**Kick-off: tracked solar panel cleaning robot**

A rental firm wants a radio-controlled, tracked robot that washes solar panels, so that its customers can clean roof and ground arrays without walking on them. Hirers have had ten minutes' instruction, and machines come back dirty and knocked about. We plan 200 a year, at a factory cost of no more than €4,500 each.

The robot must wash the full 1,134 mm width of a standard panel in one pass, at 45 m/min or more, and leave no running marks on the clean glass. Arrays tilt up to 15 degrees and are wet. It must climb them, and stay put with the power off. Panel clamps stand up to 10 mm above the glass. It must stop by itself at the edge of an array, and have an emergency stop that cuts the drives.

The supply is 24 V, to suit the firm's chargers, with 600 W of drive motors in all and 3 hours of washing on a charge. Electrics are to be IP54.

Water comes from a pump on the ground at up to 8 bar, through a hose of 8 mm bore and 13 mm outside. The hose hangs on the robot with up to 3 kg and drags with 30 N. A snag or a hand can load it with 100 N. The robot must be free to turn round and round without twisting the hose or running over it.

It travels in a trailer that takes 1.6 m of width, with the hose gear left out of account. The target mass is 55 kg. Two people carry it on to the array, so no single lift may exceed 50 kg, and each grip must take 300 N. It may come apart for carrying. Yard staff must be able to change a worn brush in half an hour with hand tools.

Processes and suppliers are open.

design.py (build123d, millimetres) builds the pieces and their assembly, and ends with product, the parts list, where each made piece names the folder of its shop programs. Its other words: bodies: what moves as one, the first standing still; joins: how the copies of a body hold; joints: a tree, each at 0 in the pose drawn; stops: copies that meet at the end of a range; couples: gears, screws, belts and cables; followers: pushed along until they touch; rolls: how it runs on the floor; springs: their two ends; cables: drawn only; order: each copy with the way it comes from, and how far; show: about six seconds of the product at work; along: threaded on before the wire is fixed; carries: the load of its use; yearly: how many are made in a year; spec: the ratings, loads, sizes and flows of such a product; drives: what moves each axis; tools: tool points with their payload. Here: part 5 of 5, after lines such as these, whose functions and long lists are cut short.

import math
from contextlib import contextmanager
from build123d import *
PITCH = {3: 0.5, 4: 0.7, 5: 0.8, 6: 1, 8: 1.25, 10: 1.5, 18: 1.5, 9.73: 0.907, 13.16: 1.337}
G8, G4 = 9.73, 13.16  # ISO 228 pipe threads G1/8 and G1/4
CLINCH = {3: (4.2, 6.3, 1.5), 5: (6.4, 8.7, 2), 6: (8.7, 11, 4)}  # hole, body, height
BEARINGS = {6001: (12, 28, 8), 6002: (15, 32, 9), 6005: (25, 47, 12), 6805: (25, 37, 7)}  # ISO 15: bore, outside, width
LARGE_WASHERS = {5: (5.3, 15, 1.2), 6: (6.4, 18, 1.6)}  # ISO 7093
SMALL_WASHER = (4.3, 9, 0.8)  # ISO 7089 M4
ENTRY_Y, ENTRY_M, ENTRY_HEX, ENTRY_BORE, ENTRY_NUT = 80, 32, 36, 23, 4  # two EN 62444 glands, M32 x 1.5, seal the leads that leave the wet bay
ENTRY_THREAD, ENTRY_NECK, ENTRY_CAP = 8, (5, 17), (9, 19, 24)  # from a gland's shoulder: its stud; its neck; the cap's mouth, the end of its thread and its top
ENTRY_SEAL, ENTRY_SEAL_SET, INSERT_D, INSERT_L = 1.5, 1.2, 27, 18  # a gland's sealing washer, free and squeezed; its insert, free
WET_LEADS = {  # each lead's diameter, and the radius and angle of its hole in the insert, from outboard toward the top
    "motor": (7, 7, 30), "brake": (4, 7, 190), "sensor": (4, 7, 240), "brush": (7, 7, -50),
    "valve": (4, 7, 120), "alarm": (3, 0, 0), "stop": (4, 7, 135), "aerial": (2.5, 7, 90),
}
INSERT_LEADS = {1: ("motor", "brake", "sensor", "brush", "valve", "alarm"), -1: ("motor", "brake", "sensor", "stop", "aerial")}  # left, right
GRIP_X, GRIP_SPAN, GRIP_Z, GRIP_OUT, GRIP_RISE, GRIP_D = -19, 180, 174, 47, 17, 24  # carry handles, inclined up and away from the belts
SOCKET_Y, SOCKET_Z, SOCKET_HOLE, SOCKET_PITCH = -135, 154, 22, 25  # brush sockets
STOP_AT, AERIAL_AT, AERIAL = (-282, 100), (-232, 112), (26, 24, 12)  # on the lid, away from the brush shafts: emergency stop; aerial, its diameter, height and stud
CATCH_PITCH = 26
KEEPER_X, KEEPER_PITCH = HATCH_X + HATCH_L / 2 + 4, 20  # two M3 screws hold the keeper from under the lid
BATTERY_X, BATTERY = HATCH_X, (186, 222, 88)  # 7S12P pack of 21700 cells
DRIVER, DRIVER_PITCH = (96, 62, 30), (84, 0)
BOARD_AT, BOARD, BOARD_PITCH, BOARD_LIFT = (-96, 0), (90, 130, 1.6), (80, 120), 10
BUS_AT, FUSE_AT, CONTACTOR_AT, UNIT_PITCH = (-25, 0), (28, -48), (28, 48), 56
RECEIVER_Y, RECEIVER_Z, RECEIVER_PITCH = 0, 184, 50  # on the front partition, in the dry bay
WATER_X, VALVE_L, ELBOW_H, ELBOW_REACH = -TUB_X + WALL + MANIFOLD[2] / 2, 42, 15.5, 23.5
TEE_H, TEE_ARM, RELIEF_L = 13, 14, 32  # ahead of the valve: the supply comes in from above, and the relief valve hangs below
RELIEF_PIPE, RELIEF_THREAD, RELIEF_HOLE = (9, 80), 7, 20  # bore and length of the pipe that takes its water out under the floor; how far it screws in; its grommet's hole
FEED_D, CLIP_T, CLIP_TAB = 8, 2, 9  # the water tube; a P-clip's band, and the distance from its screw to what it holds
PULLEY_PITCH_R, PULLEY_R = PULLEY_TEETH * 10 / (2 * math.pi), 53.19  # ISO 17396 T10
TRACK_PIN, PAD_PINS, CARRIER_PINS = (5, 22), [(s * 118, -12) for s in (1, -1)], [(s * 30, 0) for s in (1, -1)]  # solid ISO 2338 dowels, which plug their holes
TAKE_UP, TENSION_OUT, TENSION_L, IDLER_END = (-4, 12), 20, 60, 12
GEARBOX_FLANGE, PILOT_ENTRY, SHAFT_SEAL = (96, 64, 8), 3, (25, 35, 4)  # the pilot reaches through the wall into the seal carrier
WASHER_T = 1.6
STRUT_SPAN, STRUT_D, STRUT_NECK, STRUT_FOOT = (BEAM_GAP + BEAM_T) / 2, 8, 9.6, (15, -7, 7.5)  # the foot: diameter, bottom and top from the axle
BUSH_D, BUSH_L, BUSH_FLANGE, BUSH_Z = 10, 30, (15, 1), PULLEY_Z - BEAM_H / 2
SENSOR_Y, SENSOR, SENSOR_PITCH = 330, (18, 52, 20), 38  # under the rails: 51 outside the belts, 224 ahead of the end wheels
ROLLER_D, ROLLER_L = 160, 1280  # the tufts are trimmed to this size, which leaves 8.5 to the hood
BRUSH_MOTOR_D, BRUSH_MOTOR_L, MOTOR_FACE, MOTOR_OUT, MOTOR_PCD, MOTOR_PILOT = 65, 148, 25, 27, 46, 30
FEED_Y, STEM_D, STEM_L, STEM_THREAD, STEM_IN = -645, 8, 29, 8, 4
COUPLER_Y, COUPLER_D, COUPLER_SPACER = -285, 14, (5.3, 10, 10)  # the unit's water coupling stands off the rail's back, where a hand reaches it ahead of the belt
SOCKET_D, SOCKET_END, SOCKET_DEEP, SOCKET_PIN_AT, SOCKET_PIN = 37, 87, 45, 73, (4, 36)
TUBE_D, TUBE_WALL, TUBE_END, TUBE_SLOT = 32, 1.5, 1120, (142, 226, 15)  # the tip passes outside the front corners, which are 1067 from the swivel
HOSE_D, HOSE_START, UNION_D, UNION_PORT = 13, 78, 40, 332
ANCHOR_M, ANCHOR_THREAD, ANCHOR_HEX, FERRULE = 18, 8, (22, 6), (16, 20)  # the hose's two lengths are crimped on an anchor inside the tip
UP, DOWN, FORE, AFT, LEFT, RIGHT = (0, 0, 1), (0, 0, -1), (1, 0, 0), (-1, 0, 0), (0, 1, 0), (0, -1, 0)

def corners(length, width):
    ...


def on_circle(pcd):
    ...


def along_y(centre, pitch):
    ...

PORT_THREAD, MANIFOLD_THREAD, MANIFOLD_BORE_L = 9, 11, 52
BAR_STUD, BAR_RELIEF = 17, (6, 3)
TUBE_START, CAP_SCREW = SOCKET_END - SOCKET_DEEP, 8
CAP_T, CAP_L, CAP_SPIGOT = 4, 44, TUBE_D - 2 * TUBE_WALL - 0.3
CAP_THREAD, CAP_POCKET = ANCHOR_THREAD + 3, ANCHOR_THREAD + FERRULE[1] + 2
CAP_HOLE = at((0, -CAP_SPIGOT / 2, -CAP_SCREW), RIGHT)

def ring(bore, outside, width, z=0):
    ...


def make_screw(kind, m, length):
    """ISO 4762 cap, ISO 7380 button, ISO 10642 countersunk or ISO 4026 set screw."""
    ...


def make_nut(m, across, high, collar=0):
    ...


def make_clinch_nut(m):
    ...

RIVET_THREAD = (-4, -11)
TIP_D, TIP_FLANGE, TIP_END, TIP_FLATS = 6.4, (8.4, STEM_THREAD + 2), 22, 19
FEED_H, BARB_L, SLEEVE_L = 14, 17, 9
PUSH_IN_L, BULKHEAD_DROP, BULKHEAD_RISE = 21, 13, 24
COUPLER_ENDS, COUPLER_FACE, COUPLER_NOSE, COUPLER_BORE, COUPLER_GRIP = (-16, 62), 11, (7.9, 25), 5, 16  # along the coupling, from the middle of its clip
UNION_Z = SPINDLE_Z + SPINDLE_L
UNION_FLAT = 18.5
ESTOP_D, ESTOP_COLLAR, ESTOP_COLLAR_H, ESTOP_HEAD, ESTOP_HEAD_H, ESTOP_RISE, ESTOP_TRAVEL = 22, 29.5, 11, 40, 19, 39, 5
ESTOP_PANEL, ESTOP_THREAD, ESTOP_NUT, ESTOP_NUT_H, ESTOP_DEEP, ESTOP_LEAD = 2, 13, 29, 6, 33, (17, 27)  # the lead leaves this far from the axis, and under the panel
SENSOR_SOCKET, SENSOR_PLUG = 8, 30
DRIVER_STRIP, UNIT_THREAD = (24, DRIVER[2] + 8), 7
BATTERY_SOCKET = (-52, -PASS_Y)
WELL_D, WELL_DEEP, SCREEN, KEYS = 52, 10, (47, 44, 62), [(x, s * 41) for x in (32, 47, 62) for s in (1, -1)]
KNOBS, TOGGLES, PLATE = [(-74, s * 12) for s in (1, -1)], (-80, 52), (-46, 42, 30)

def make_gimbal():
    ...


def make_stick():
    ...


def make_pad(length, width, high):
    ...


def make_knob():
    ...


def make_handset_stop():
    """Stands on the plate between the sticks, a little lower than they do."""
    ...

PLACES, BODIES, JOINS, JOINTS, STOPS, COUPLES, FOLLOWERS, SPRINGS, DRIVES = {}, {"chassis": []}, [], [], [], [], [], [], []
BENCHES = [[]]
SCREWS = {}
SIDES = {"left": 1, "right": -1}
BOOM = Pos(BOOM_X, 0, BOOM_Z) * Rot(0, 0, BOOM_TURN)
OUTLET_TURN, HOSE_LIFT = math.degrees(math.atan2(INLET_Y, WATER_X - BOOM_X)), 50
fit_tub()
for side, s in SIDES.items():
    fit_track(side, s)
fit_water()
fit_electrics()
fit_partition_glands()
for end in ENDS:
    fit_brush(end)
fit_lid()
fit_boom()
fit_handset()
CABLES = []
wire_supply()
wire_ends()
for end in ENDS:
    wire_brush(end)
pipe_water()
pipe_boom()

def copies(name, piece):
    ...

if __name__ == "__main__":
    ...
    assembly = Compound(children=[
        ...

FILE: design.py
        *copies("Gimbal", make_gimbal()),  # Gimbal
        *copies("Stick", make_stick()),  # Stick
        *copies("Display", make_pad(*SCREEN[1:], 1)),  # Display
        *copies("Handset key", make_pad(13, 12, 2)),  # Handset key
        *copies("Switch plate", make_pad(*PLATE[1:], 2)),  # Switch plate
        *copies("Knob", make_knob()),  # Knob
        *copies("Handset stop", make_handset_stop()),  # Handset stop
        *copies("Clinch nut M6", make_clinch_nut(6)),  # Clinch nut M6
        *copies("Clinch nut M5", make_clinch_nut(5)),  # Clinch nut M5
        *copies("Washer M6", ring(6.4, 12, WASHER_T)),  # Washer M6
        *copies("Washer M4", ring(*SMALL_WASHER)),  # Washer M4
        *copies("Large washer M5", ring(*LARGE_WASHERS[5])),  # Large washer M5
        *copies("Large washer M6", ring(*LARGE_WASHERS[6])),  # Large washer M6
        *copies("Lock nut M5", make_nut(5, 8, 4.7, 1.5)),  # Lock nut M5

        *copies("Clinch nut M3", make_clinch_nut(3)),  # Clinch nut M3
        *copies("Lock nut M6", make_nut(6, 10, 5.2, 1.8)),  # Lock nut M6
        *copies("Washer M8", ring(8.4, 16, WASHER_T)),  # Washer M8
        *copies("Lock nut M8", make_nut(8, 13, 6.8, 2.4)),  # Lock nut M8
        *copies("Lock nut M3", make_nut(3, 5.5, 2.4, 1.6)),  # Lock nut M3
        *copies("Black button screw M3x10", make_screw("Button", 3, 10)),  # Black button screw M3x10
        *copies("Black button screw M4x12", make_screw("Button", 4, 12)),  # Black button screw M4x12
        *copies("Black button screw M4x8", make_screw("Button", 4, 8)),  # Black button screw M4x8
        *copies("Black button screw M5x10", make_screw("Button", 5, 10)),  # Black button screw M5x10
        *copies("Black button screw M5x25", make_screw("Button", 5, 25)),  # Black button screw M5x25
        *copies("Black button screw M5x8", make_screw("Button", 5, 8)),  # Black button screw M5x8
        *copies("Black cap screw M6x40", make_screw("Cap", 6, 40)),  # Black cap screw M6x40
        *copies("Black countersunk screw M5x12", make_screw("Countersunk", 5, 12)),  # Black countersunk screw M5x12
        *copies("Black countersunk screw M5x16", make_screw("Countersunk", 5, 16)),  # Black countersunk screw M5x16
        *copies("Black set screw M5x10", make_screw("Set", 5, 10)),  # Black set screw M5x10
        *copies("Button screw M3x10", make_screw("Button", 3, 10)),  # Button screw M3x10
        *copies("Button screw M3x12", make_screw("Button", 3, 12)),  # Button screw M3x12
        *copies("Button screw M3x5", make_screw("Button", 3, 5)),  # Button screw M3x5
        *copies("Button screw M3x6", make_screw("Button", 3, 6)),  # Button screw M3x6
        *copies("Button screw M3x8", make_screw("Button", 3, 8)),  # Button screw M3x8
        *copies("Button screw M4x10", make_screw("Button", 4, 10)),  # Button screw M4x10
        *copies("Button screw M4x12", make_screw("Button", 4, 12)),  # Button screw M4x12
        *copies("Button screw M4x30", make_screw("Button", 4, 30)),  # Button screw M4x30
        *copies("Button screw M4x8", make_screw("Button", 4, 8)),  # Button screw M4x8
        *copies("Button screw M5x10", make_screw("Button", 5, 10)),  # Button screw M5x10
        *copies("Button screw M5x12", make_screw("Button", 5, 12)),  # Button screw M5x12
        *copies("Button screw M5x16", make_screw("Button", 5, 16)),  # Button screw M5x16
        *copies("Button screw M5x25", make_screw("Button", 5, 25)),  # Button screw M5x25
        *copies("Button screw M5x35", make_screw("Button", 5, 35)),  # Button screw M5x35
        *copies("Button screw M5x6", make_screw("Button", 5, 6)),  # Button screw M5x6
        *copies("Button screw M5x8", make_screw("Button", 5, 8)),  # Button screw M5x8
        *copies("Button screw M6x12", make_screw("Button", 6, 12)),  # Button screw M6x12
        *copies("Button screw M6x16", make_screw("Button", 6, 16)),  # Button screw M6x16
        *copies("Button screw M6x25", make_screw("Button", 6, 25)),  # Button screw M6x25
        *copies("Cap screw M5x25", make_screw("Cap", 5, 25)),  # Cap screw M5x25
        *copies("Cap screw M5x30", make_screw("Cap", 5, 30)),  # Cap screw M5x30
        *copies("Cap screw M6x16", make_screw("Cap", 6, 16)),  # Cap screw M6x16
        *copies("Cap screw M6x35", make_screw("Cap", 6, 35)),  # Cap screw M6x35
        *copies("Cap screw M6x60", make_screw("Cap", 6, 60)),  # Cap screw M6x60
        *copies("Countersunk screw M3x10", make_screw("Countersunk", 3, 10)),  # Countersunk screw M3x10
        *copies("Countersunk screw M4x10", make_screw("Countersunk", 4, 10)),  # Countersunk screw M4x10
    ])


def made(name, material, finish, **more):
    return {name: {"folder": more.pop("folder", name.lower().replace(" ", "_")), "material": material, "finish": finish, **more}}


def bought(name, sold_as, material, finish, grams, *threads, **more):
    return {name: {"bought": sold_as, "material": material, "finish": finish, "grams": grams, **({"threads": list(threads)} if threads else {}), **more}}


def standard(name, sold_as, finish="stainless steel"):
    return {name: {"bought": sold_as, "finish": finish}}


def thread(male, d, start, end, pitch=None):
    """From start to end: points, or heights on the z axis."""
    start, end = ([0, 0, p] if isinstance(p, (int, float)) else list(p) for p in (start, end))
    return {"male": male, "d": d, "pitch": pitch or PITCH[d], "from": start, "to": end}


def taps(m, points, start, end):
    return [thread(False, m, (x, y, start), (x, y, end)) for x, y in points]


SHEET, BAR, PROFILE, STAINLESS, TURNING_STAINLESS, ACETAL = "aluminium 5052-H32", "aluminium 6061-T6", "aluminium 6063-T6", "stainless steel 304", "stainless steel 303", "acetal (POM)"
WHITE, BLACK, BRIGHT, STEEL = "white paint", "#17181a paint", "aluminium", "stainless steel"
DYED, GRAPHITE = "#17181a anodised aluminium", "#3a3b3d anodised aluminium"
TRACK_MOTOR = "planetary gear motor, brushless 24 V 150 W 3000 rpm, 20:1, 150 rpm 8.6 N m, with Hall encoder and 24 V spring brake, IP65"
BRUSH_MOTOR = "planetary gear motor, brushless 24 V 150 W 3000 rpm, 10:1, 300 rpm 4.3 N m, IP65"
TRACK_BELT = "timing belt T10, 80 wide, endless, 1410 long, polyurethane with K10 guide and rough-top rubber backing"
HANDSET = "radio transmitter 2.4 GHz, 8 channels, with latching emergency stop and its own cells"
UNION, GAUGE, HINGE, CATCH = "rotary union G1/4, angled, 16 bar", "water manometer 39 mm, 16 bar, rear stud G1/8", "surface hinge 32 mm, stops at 110 degrees", "magnetic catch 40 N"
STOP = "emergency stop button 22 mm, 40 mm head, twist release, 1 NC, potted, with lead, IP67 front and rear"
BRUSH_PLUG = "circular cable plug with thumb latch, keyed, 8 pins, 20 A, IP67"
COUPLER = "quick water coupling DN 5, plug and self-sealing socket, push-in ends for 8 mm tube, 16 bar"
PARTITION_GLAND = "cable gland M32 x 1.5 with cap nut, for multi-hole inserts, IP65 with a slit insert"
UNIT_TAPS = taps(4, along_y((0, 0), UNIT_PITCH), 0, UNIT_THREAD)
PIECES = [
    made("Tub", SHEET, WHITE), made("Front wall", SHEET, WHITE), made("Rear wall", SHEET, WHITE),
    made("Partition", SHEET, WHITE), made("Radio partition", SHEET, WHITE), made("Lid", SHEET, WHITE), made("Boom bearer", BAR, BRIGHT),
    made("Lid gasket", "foam", "black rubber"), made("Hatch gasket", "foam", "light grey plastic"), made("Battery pad", "foam", "black rubber"),
    made("Hatch", "ASA", "white plastic"), made("Hatch handle", STAINLESS, BLACK), made("Hatch strip", STAINLESS, STEEL),
    made("Battery tray", SHEET, BRIGHT), made("Battery strap", SHEET, BRIGHT), made("Manifold", "brass C360", "brass"), made("Controller board", "FR4", "green plastic"),
    *[made(f"{side.title()} {which} beam", BAR, DYED) for side in SIDES for which in ("inner", "outer")],
    made("Track pad", BAR, DYED), made("Seal carrier", BAR, DYED), made("Spacer", BAR, BRIGHT), made("Crossbar", BAR, GRAPHITE),
    made("Drive pulley", ACETAL, "white plastic"), made("Idler pulley", ACETAL, "white plastic"), made("Pulley collar", TURNING_STAINLESS, STEEL), made("Pulley flange", ACETAL, "white plastic"),
    made("Drive shaft", TURNING_STAINLESS, STEEL), made("Idler axle", TURNING_STAINLESS, STEEL, threads=[thread(False, 5, (IDLER_END / 2, 0, s * STRUT_SPAN), (-IDLER_END / 2, 0, s * STRUT_SPAN)) for s in (1, -1)]), made("Road wheel", ACETAL, "white plastic"),
    made("Wheel axle", TURNING_STAINLESS, STEEL), made("Strut", TURNING_STAINLESS, STEEL), made("Spring", STAINLESS, STEEL), made("End spring", STAINLESS, STEEL),
    made("Mount", SHEET, BLACK), made("Carrier", SHEET, BLACK), made("Motor bracket", SHEET, BLACK), made("Left wing", SHEET, BLACK), made("Right wing", SHEET, BLACK),
    made("Brush rail", PROFILE, BRIGHT), made("Idle plate", BAR, BRIGHT), made("Drain plate", BAR, BRIGHT), made("Drive plate", BAR, BRIGHT),
    made("Corner bracket", SHEET, BRIGHT), made("Hood", SHEET, WHITE), made("Roller housing", BAR, BRIGHT), made("Idle housing", BAR, BRIGHT), made("Shaft housing", BAR, BRIGHT),
    made("Core plug", ACETAL, "black plastic"), made("Idle stub", TURNING_STAINLESS, STEEL), made("Drive stub", TURNING_STAINLESS, STEEL),
    made("Pulley shaft", TURNING_STAINLESS, STEEL), made("Transfer shaft", TURNING_STAINLESS, STEEL),
    made("Coupling", BAR, BRIGHT), made("Motor coupling", BAR, GRAPHITE, folder="coupling"), made("Belt cover", "ASA", "black plastic"),
    made("Spray bar", STAINLESS, STEEL), made("Bar end", STAINLESS, STEEL, threads=[thread(True, 8, BAR_STUD, BAR_RELIEF[1])]), made("Nozzle stem", STAINLESS, STEEL),
    made("Pedestal", "mild steel S235", BLACK), made("Pedestal doubler", "mild steel S235", BLACK), made("Spindle", TURNING_STAINLESS, STEEL),
    made("Hub", BAR, BRIGHT), made("Boom socket", BAR, BRIGHT),
    made("Boom tube", BAR, GRAPHITE), made("Boom cap", ACETAL, "black plastic", threads=[thread(False, 4, CAP_HOLE.position, (0, -HOSE_D / 2, -CAP_SCREW)), thread(False, ANCHOR_M, -CAP_L, CAP_THREAD - CAP_L)]),

    bought("Track motor", TRACK_MOTOR, "aluminium", "black paint", 2700), bought("Track motor output", TRACK_MOTOR, "steel", "steel", 75),
    bought("Brush motor", BRUSH_MOTOR, "aluminium", "#1d1e20 paint", 1900, *taps(5, on_circle(MOTOR_PCD), 0, -10)), bought("Brush motor output", BRUSH_MOTOR, "steel", "steel", 65),
    bought("Track belt", TRACK_BELT, "TPU", "#e8e8e4 plastic", 590, flexible=True), bought("Track tread", TRACK_BELT, "rubber", "#2a2b2c rubber", 780, flexible=True),
    bought("Brush belt", "timing belt HTD 5M, 15 wide, endless, 390 long", "rubber", "black rubber", 24, flexible=True),
    bought("Brush pulley", "timing pulley HTD 5M, 24 teeth, 15 mm belt, bore 12, keyway, hubless, recessed", "aluminium", BRIGHT, 54),
    bought("Roller", f"roller brush {ROLLER_D} x {ROLLER_L}, soft nylon bristles 0.2 mm tufted in a 63 mm PVC core", "PA6", "#0c0c0d rubber", 2900),
    bought("Motor key", "parallel key DIN 6885 A 5 x 5 x 16", "steel", "steel", 3), bought("Drive key", "parallel key DIN 6885 A 8 x 7 x 50", "steel", "steel", 21),
    bought("Brush key", "parallel key DIN 6885 A 4 x 4 x 12", "steel", "steel", 2),
    standard("Track pin", "ISO2338 {}x{}".format(*TRACK_PIN)),  # A2 stainless
    bought("Guide bush", f"flanged polymer plain bush {STRUT_D} x {BUSH_D} x {BUSH_L}, dry-running", "PA6-GF30", "dark grey plastic", 1.4),
    bought("Thumb screw", "knurled thumb screw DIN 464 M6 x 16, stainless", STAINLESS, STEEL, 29, thread(True, 6, 0, -16)),
    *[bought(f"Large washer M{m}", f"large washer ISO 7093 M{m}, stainless", STAINLESS, finish, grams) for m, finish, grams in ((5, STEEL, 1.5), (6, "blackened steel", 2.8))],
    bought("Boom pin", "slotted spring pin ISO 8752 {} x {}, stainless".format(*SOCKET_PIN), "stainless spring steel 301", "blackened steel", 2),
    bought("Shaft seal", "rotary shaft seal {} x {} x {}, nbr".format(*SHAFT_SEAL), "rubber", "black rubber", 4),
    bought("Circlip", "external circlip DIN 471 25 x 1.2, stainless", "stainless spring steel 301", "blackened steel", 2, flexible=True),
    *[standard(f"Bearing {size} {which}", f"BEARING {size}", finish) for size in BEARINGS for which, finish in (("inner", "steel"), ("outer", "blackened steel"))],  # 2RS
    bought("Rivet nut", "closed-end blind rivet nut M4, flat head, for 3 mm sheet", "aluminium", BRIGHT, 1, thread(False, 4, *RIVET_THREAD)),
    bought("Hammer nut", "hammer nut for profile 20, slot 6, M5, stainless", STAINLESS, STEEL, 1, thread(False, 5, 1.3, -3.1)),
    bought("Carry handle", "inclined bow handle, 180 mm between M6 inserts", "PA6-GF30", "#202123 plastic", 105, *taps(6, [(s * GRIP_SPAN / 2, 0) for s in (1, -1)], 0, 11)),
    bought("Hinge foot", HINGE, "zinc", WHITE, 8), bought("Hinge leaf", HINGE, "zinc", WHITE, 5),
    bought("Catch", CATCH, "PA6", "black plastic", 18, *taps(3, [(s * CATCH_PITCH / 2, 0) for s in (1, -1)], 0, 7)), bought("Keeper", "keeper for a magnetic catch, with two M3 holes", "stainless steel 430", "blackened steel", 8, *taps(3, along_y((0, 0), KEEPER_PITCH), 0, 4)),

    bought("Battery", "lithium-ion battery pack 24 V 58 Ah, 7S12P, with 80 A protection board and thermistor", "ABS", "#24344d plastic", 6400, thread(True, 22, (*BATTERY_SOCKET, BATTERY[2] + 10), (*BATTERY_SOCKET, BATTERY[2]), 1)),
    bought("Battery plug", "circular power plug with coupling ring, angled, 2 pins, 100 A", "PA6", "black plastic", 50, thread(False, 22, 0, 10, 1)),
    bought("Fuse holder", "battery fuse holder with 70 A bolt-down fuse and 5 A blade fuse", "PA6", "black plastic", 55, *UNIT_TAPS),
    bought("Contactor", "DC contactor 100 A, 24 V coil", "PA6", "light grey plastic", 190, *UNIT_TAPS),
    bought("Bus bars", "distribution block 100 A, with minus bar and four 20 A blade fuses", "PA6", "dark grey plastic", 110, *UNIT_TAPS),
    bought("Driver", "brushless motor driver 24 V, 10 A, 20 A peak, Hall inputs, tachometer output and current limit", "aluminium", "black paint", 210, *taps(4, [(s * DRIVER_PITCH[0] / 2, 0) for s in (1, -1)], 0, UNIT_THREAD)),
    bought("Receiver", "radio receiver 2.4 GHz 24 V, serial output with failsafe, and two stop relays in series, 2 A, open at the handset's stop or without signal", "ABS", "black plastic", 70, *taps(3, [(s * RECEIVER_PITCH / 2, 0) for s in (1, -1)], 0, 7)),
    bought("Aerial", "stub antenna 2.4 GHz, M12 stud, with coaxial lead and plug, IP67", "ASA", "white plastic", 18, thread(True, AERIAL[2], 0, -AERIAL[2], 1.5)),
    bought("Edge sensor", "photoelectric sensor 24 V, background suppression, NPN, M8 socket, IP67", "PBT-GF30", "black plastic", 30, thread(True, 8, *[(0, -SENSOR[1] / 2 - out, -SENSOR[2] / 2) for out in (0, SENSOR_SOCKET)], 1)),
    bought("Sensor plug", "circular cable plug M8, keyed, 3 pins, IP67", "PA6", "black plastic", 5, thread(False, 8, 1, SENSOR_SOCKET, 1)),
    bought("Brush socket", "circular panel socket, square flange, 8 pins, 20 A, potted, IP67", "zinc", "nickel", 40, *taps(3, corners(SOCKET_PITCH, SOCKET_PITCH), 0, 4)),
    bought("Brush plug", BRUSH_PLUG, "PA6", "#232426 plastic", 42), bought("Plug latch", BRUSH_PLUG, "stainless spring steel 301", STEEL, 3),
    bought("Power button", "vandal-proof on-off switch, M22, 24 V 5 A, IP67", STAINLESS, "#5a5c60 paint", 34, thread(True, 22, 0, -16, 1)), bought("Button nut", "panel nut M22 x 1", "brass", "nickel", 5, thread(False, 22, 0, 3, 1)),
    bought("Sounder", "flashing alarm buzzer, M22, 24 V 20 mA, potted, IP67", "PC", "red plastic", 22, thread(True, 22, 0, -16, 1)),
    bought("Stop button", STOP, "PA6", "yellow plastic", 14, thread(True, ESTOP_D, -ESTOP_THREAD, -0.5, 1.5)), bought("Stop button head", STOP, "PA6", "red plastic", 14),
    bought("Stop button nut", STOP, "PA6", "grey plastic", 4, thread(False, ESTOP_D, -ESTOP_PANEL - ESTOP_NUT_H, -ESTOP_PANEL, 1.5)), bought("Stop contacts", STOP, "PA6", "grey plastic", 17),
    bought("Gland", "cable gland M12 x 1.5, IP68", "PA6", "black plastic", 4, thread(True, 12, 0, -8, 1.5)), bought("Gland nut", "gland lock nut M12 x 1.5", "PA6", "black plastic", 1, thread(False, 12, 0, 5, 1.5)),
    bought("Partition grommet", "rubber grommet for a 30 mm hole, 30 x 23, 2 mm panel", "rubber", "black rubber", 4, flexible=True),
    bought("Partition gland", PARTITION_GLAND, "brass", "nickel", 80, thread(True, ENTRY_M, 0, -ENTRY_THREAD, 1.5), thread(True, ENTRY_M, *ENTRY_NECK, 1.5)),
    bought("Partition gland cap", PARTITION_GLAND, "brass", "nickel", 45, thread(False, ENTRY_M, *ENTRY_CAP[:2], 1.5)),
    bought("Partition gland nut", "gland lock nut M32 x 1.5", "brass", "nickel", 11, thread(False, ENTRY_M, 0, ENTRY_NUT, 1.5)),
    bought("Partition gland seal", f"flat sealing washer {ENTRY_M} x {ENTRY_HEX} x {ENTRY_SEAL}, EPDM", "rubber EPDM", "black rubber", 0.4),
    *[bought(f"{side.title()} gland insert", f"slit multi-hole insert for an M32 cable gland, EPDM, holes {', '.join(str(WET_LEADS[lead][0]) for lead in INSERT_LEADS[s])} mm", "rubber EPDM", "black rubber", 10) for side, s in SIDES.items()],
    bought("Floor grommet", "rubber grommet for a 20 mm hole, 20 x 13, 3 mm panel", "rubber EPDM", "black rubber", 2, flexible=True),
    bought("Lid grommet", "rubber grommet for a 14 mm hole, 14 x 8, 2 mm panel", "rubber", "black rubber", 1, flexible=True),
    bought("Handset", HANDSET, "ABS", "#e6e6e6 plastic", 440), bought("Gimbal", HANDSET, "ABS", "black plastic", 15), bought("Stick", HANDSET, "aluminium", BRIGHT, 3),
    bought("Display", HANDSET, "glass", "#4a4d50 plastic", 8), bought("Handset key", HANDSET, "ABS", "light grey plastic", 1), bought("Switch plate", HANDSET, "ABS", "yellow plastic", 3), bought("Handset stop", HANDSET, "ABS", "red plastic", 8),
    bought("Knob", HANDSET, "ABS", "black plastic", 2), bought("Toggle", HANDSET, "brass", "nickel", 2),

    bought("Union stem", UNION, STAINLESS, STEEL, 20, thread(True, G4, 0, -9)),
    bought("Union body", UNION, "brass", "#a58e74 paint", 220, thread(False, G4, (UNION_FLAT, 0, UNION_PORT - UNION_Z), (UNION_FLAT - 8, 0, UNION_PORT - UNION_Z))),
    bought("Hose fitting", "crimp hose fitting G1/4 with swivel nut, for 8 mm hose", STAINLESS, STEEL, 60, thread(True, G4, 0, -7)),
    bought("Hose anchor", "bulkhead hose joiner M18 x 1.5 with two crimp ferrules, for 8 mm hose", STAINLESS, STEEL, 65, thread(True, ANCHOR_M, 0, ANCHOR_THREAD)),
    *[bought(name, f"spiral hose wrap for 13 mm hose, cut to {length} mm", "HDPE", "#f07a26 plastic", grams, flexible=True) for name, length, grams in (("Root wrap", 180, 5), ("Tail wrap", 160, 4))],
    bought("Hose coupling", "quick hose coupling, crimped, for 8 mm hose", "brass", "#2c3632 paint", 35),
    bought("Push-in elbow", "push-in elbow G1/4, 8 mm tube, swivelling, for water, 16 bar", "brass", "nickel", 22, thread(True, G4, 0, -7)),
    bought("Push-in fitting", "push-in fitting G1/4, 8 mm tube, for water, 16 bar", "brass", "nickel", 15, thread(True, G4, 0, -7)),
    bought("Bulkhead elbow", "push-in bulkhead elbow M14 x 1, 8 mm tube, for water, 16 bar", "brass", "nickel", 30, thread(True, 14, 0, -BULKHEAD_RISE, 1)), bought("Bulkhead nut", "bulkhead nut M14 x 1", "brass", "nickel", 4, thread(False, 14, 0, 4, 1)),
    bought("Valve", "solenoid water valve 2/2, G1/4, 24 V 5 W, 16 bar, IP65", "brass", "black plastic", 190, thread(True, G4, 0, -8), thread(False, G4, VALVE_L, VALVE_L - PORT_THREAD)),
    bought("Inlet tee", "male branch tee G1/4, 16 bar", "brass", "nickel", 35, thread(True, G4, 0, -7), *[thread(False, G4, (s * TEE_ARM, 0, TEE_H), (s * (TEE_ARM - PORT_THREAD), 0, TEE_H)) for s in (1, -1)]),
    bought("Relief valve", "spring-loaded water relief valve G1/4, in line, with threaded outlet, opens at 9 bar, 15 L/min at 11 bar", "brass", "brass", 45, thread(True, G4, 0, -7), thread(False, G4, RELIEF_L, RELIEF_L - PORT_THREAD)),
    bought("Relief pipe", f"pipe nipple G1/4 x {RELIEF_PIPE[1]}", "brass", "brass", 48, thread(True, G4, 0, RELIEF_THREAD)),
    bought("Gauge", GAUGE, "brass", "black paint", 70, thread(True, G8, 0, -8)), bought("Gauge dial", GAUGE, "aluminium", WHITE, 2),
    *[bought(name, f"nylon P-clip {d} mm, for M5", "PA6", "black plastic", grams) for name, d, grams in (("Hose clip", FEED_D, 1), ("Coupling clip", COUPLER_D, 2))],
    bought("Clip spacer", "spacer sleeve {} x {} x {}".format(*COUPLER_SPACER), "aluminium", BRIGHT, 1.5),
    bought("Water plug", COUPLER, "brass", "nickel", 25), bought("Water socket", COUPLER, "brass", "nickel", 55),
    bought("Nozzle", "flat spray tip, 110 degrees, 1.2 mm, with sealing face", STAINLESS, STEEL, 3),
    bought("Nozzle cap", "retaining cap nut G1/8 for a spray tip", STAINLESS, STEEL, 9, thread(False, G8, 0, TIP_FLANGE[1])),
    bought("Feed elbow", "barbed elbow G1/8 with crimp sleeve, for 8 mm polyamide tube", STAINLESS, STEEL, 10, thread(False, G8, 0, STEM_THREAD)),
    bought("Drain tee", "barbed tee G1/8 with crimp sleeves, for 8 mm polyamide tube", STAINLESS, STEEL, 12, thread(False, G8, 0, 7)), bought("Drain elbow", "capped drain elbow G1/8", "brass", "nickel", 35, thread(True, G8, 0, -11)),

    *[standard(name, f"{ {'Cap': 'ISO4762', 'Button': 'ISO7380', 'Countersunk': 'ISO10642', 'Set': 'ISO4026'}[kind]} M{m}x{length}", "blackened steel" if black else STEEL) for name, (kind, m, length, black) in SCREWS.items()],  # all A2 stainless
    *[standard(f"Clinch nut M{m}", f"CLINCH M{m}") for m in CLINCH],
    standard("Standoff", f"STANDOFF M3x{BOARD_LIFT}"), standard("Tension bolt", f"ISO4017 M5x{TENSION_L}"),
    *[standard(f"Washer M{m}", f"ISO7089 M{m}") for m in (4, 6, 8)],
    *[standard(f"Lock nut M{m}", f"ISO10511 M{m}") for m in (3, 5, 6, 8)],
]


def flow(start, end, bore):
    """Water between two mouths, each given as a copy and a point on it."""
    mouths = [list((PLACES[name][k - 1] * Pos(*point)).position) for name, k, point in (start, end)]
    return {"of": "water", "bar": 8, "in": mouths[0], "out": mouths[1], "bore": bore}


FLOWS = [  # the runs between the hoses
    flow(("Hose fitting", 1, (0, 0, HOSE_START - UNION_FLAT - 2)), ("Push-in elbow", 1, (ELBOW_REACH - 2, 0, ELBOW_H)), 5),
    flow(("Push-in fitting", 3, (0, 0, PUSH_IN_L - 2)), ("Push-in fitting", 1, (0, 0, PUSH_IN_L - 2)), 5),
    flow(("Relief valve", 1, (0, 0, RELIEF_L - PORT_THREAD)), ("Relief pipe", 1, (0, 0, RELIEF_PIPE[1] - 2)), 6),
    flow(("Water socket", 1, (0, 0, COUPLER_ENDS[1] - 2)), ("Water plug", 1, (0, 0, COUPLER_ENDS[0] + 2)), 4),
    flow(("Feed elbow", 1, (BARB_L - 2, 0, FEED_H)), ("Nozzle", 5, (0, 0, 17)), 3),
]
BOOM_TIP = (BOOM * Pos(TUBE_END, 0, 0)).position


def driving(distance, brush_turns, boom):
    turn = math.degrees(distance / PULLEY_PITCH_R)
    return {"roll": distance, "left track": turn, "right track": turn, "front brush": -360 * brush_turns, "rear brush": -360 * brush_turns, "hose end": HOSE_LIFT, "boom": boom}


product = {
    "name": "Tracked solar panel cleaning robot",
    "yearly": 200,
    "pieces": {name: entry for piece in PIECES for name, entry in piece.items()},
    "bodies": BODIES,
    "joins": JOINS,
    "joints": JOINTS,
    "stops": STOPS,
    "couples": COUPLES,
    "followers": FOLLOWERS,
    "springs": SPRINGS,
    "drives": DRIVES,
    "tools": [{"on": "Boom cap-1", "at": list(BOOM_TIP), "payload_kg": 3}],  # the supply hose, full of water, hangs here
    "carries": [{"on": ["Boom cap-1"], "newtons": 30}],
    "rolls": {"along": list(FORE), "wheels": []},
    "cables": CABLES,
    "order": BENCHES[0],
    "show": [
        {"move": driving(0, 2, 0), "seconds": 1},
        {"move": driving(600, 8, 150), "seconds": 3},
        {"move": driving(0, 14, 0), "seconds": 3},
    ],
    "spec": {
        "grams": 55000,
        "volts": 24, "watts": 600, "ip": 54, "run_hours": 3,  # 600 W is the four motors' rating; washing draws about 400 W on average, which the pack's 1390 Wh give for 3.5 hours
        "loads": [
            {"on": "Carry handle-1", "newtons": 300, "way": list(UP)},
            {"on": "Boom cap-1", "newtons": 100, "way": list(DOWN)},  # a hand, or a snagged hose
            {"in": "Spray bar-1", "bar": 8}, {"in": "Manifold-1", "bar": 8},
        ],
        "flows": FLOWS,
    },
}
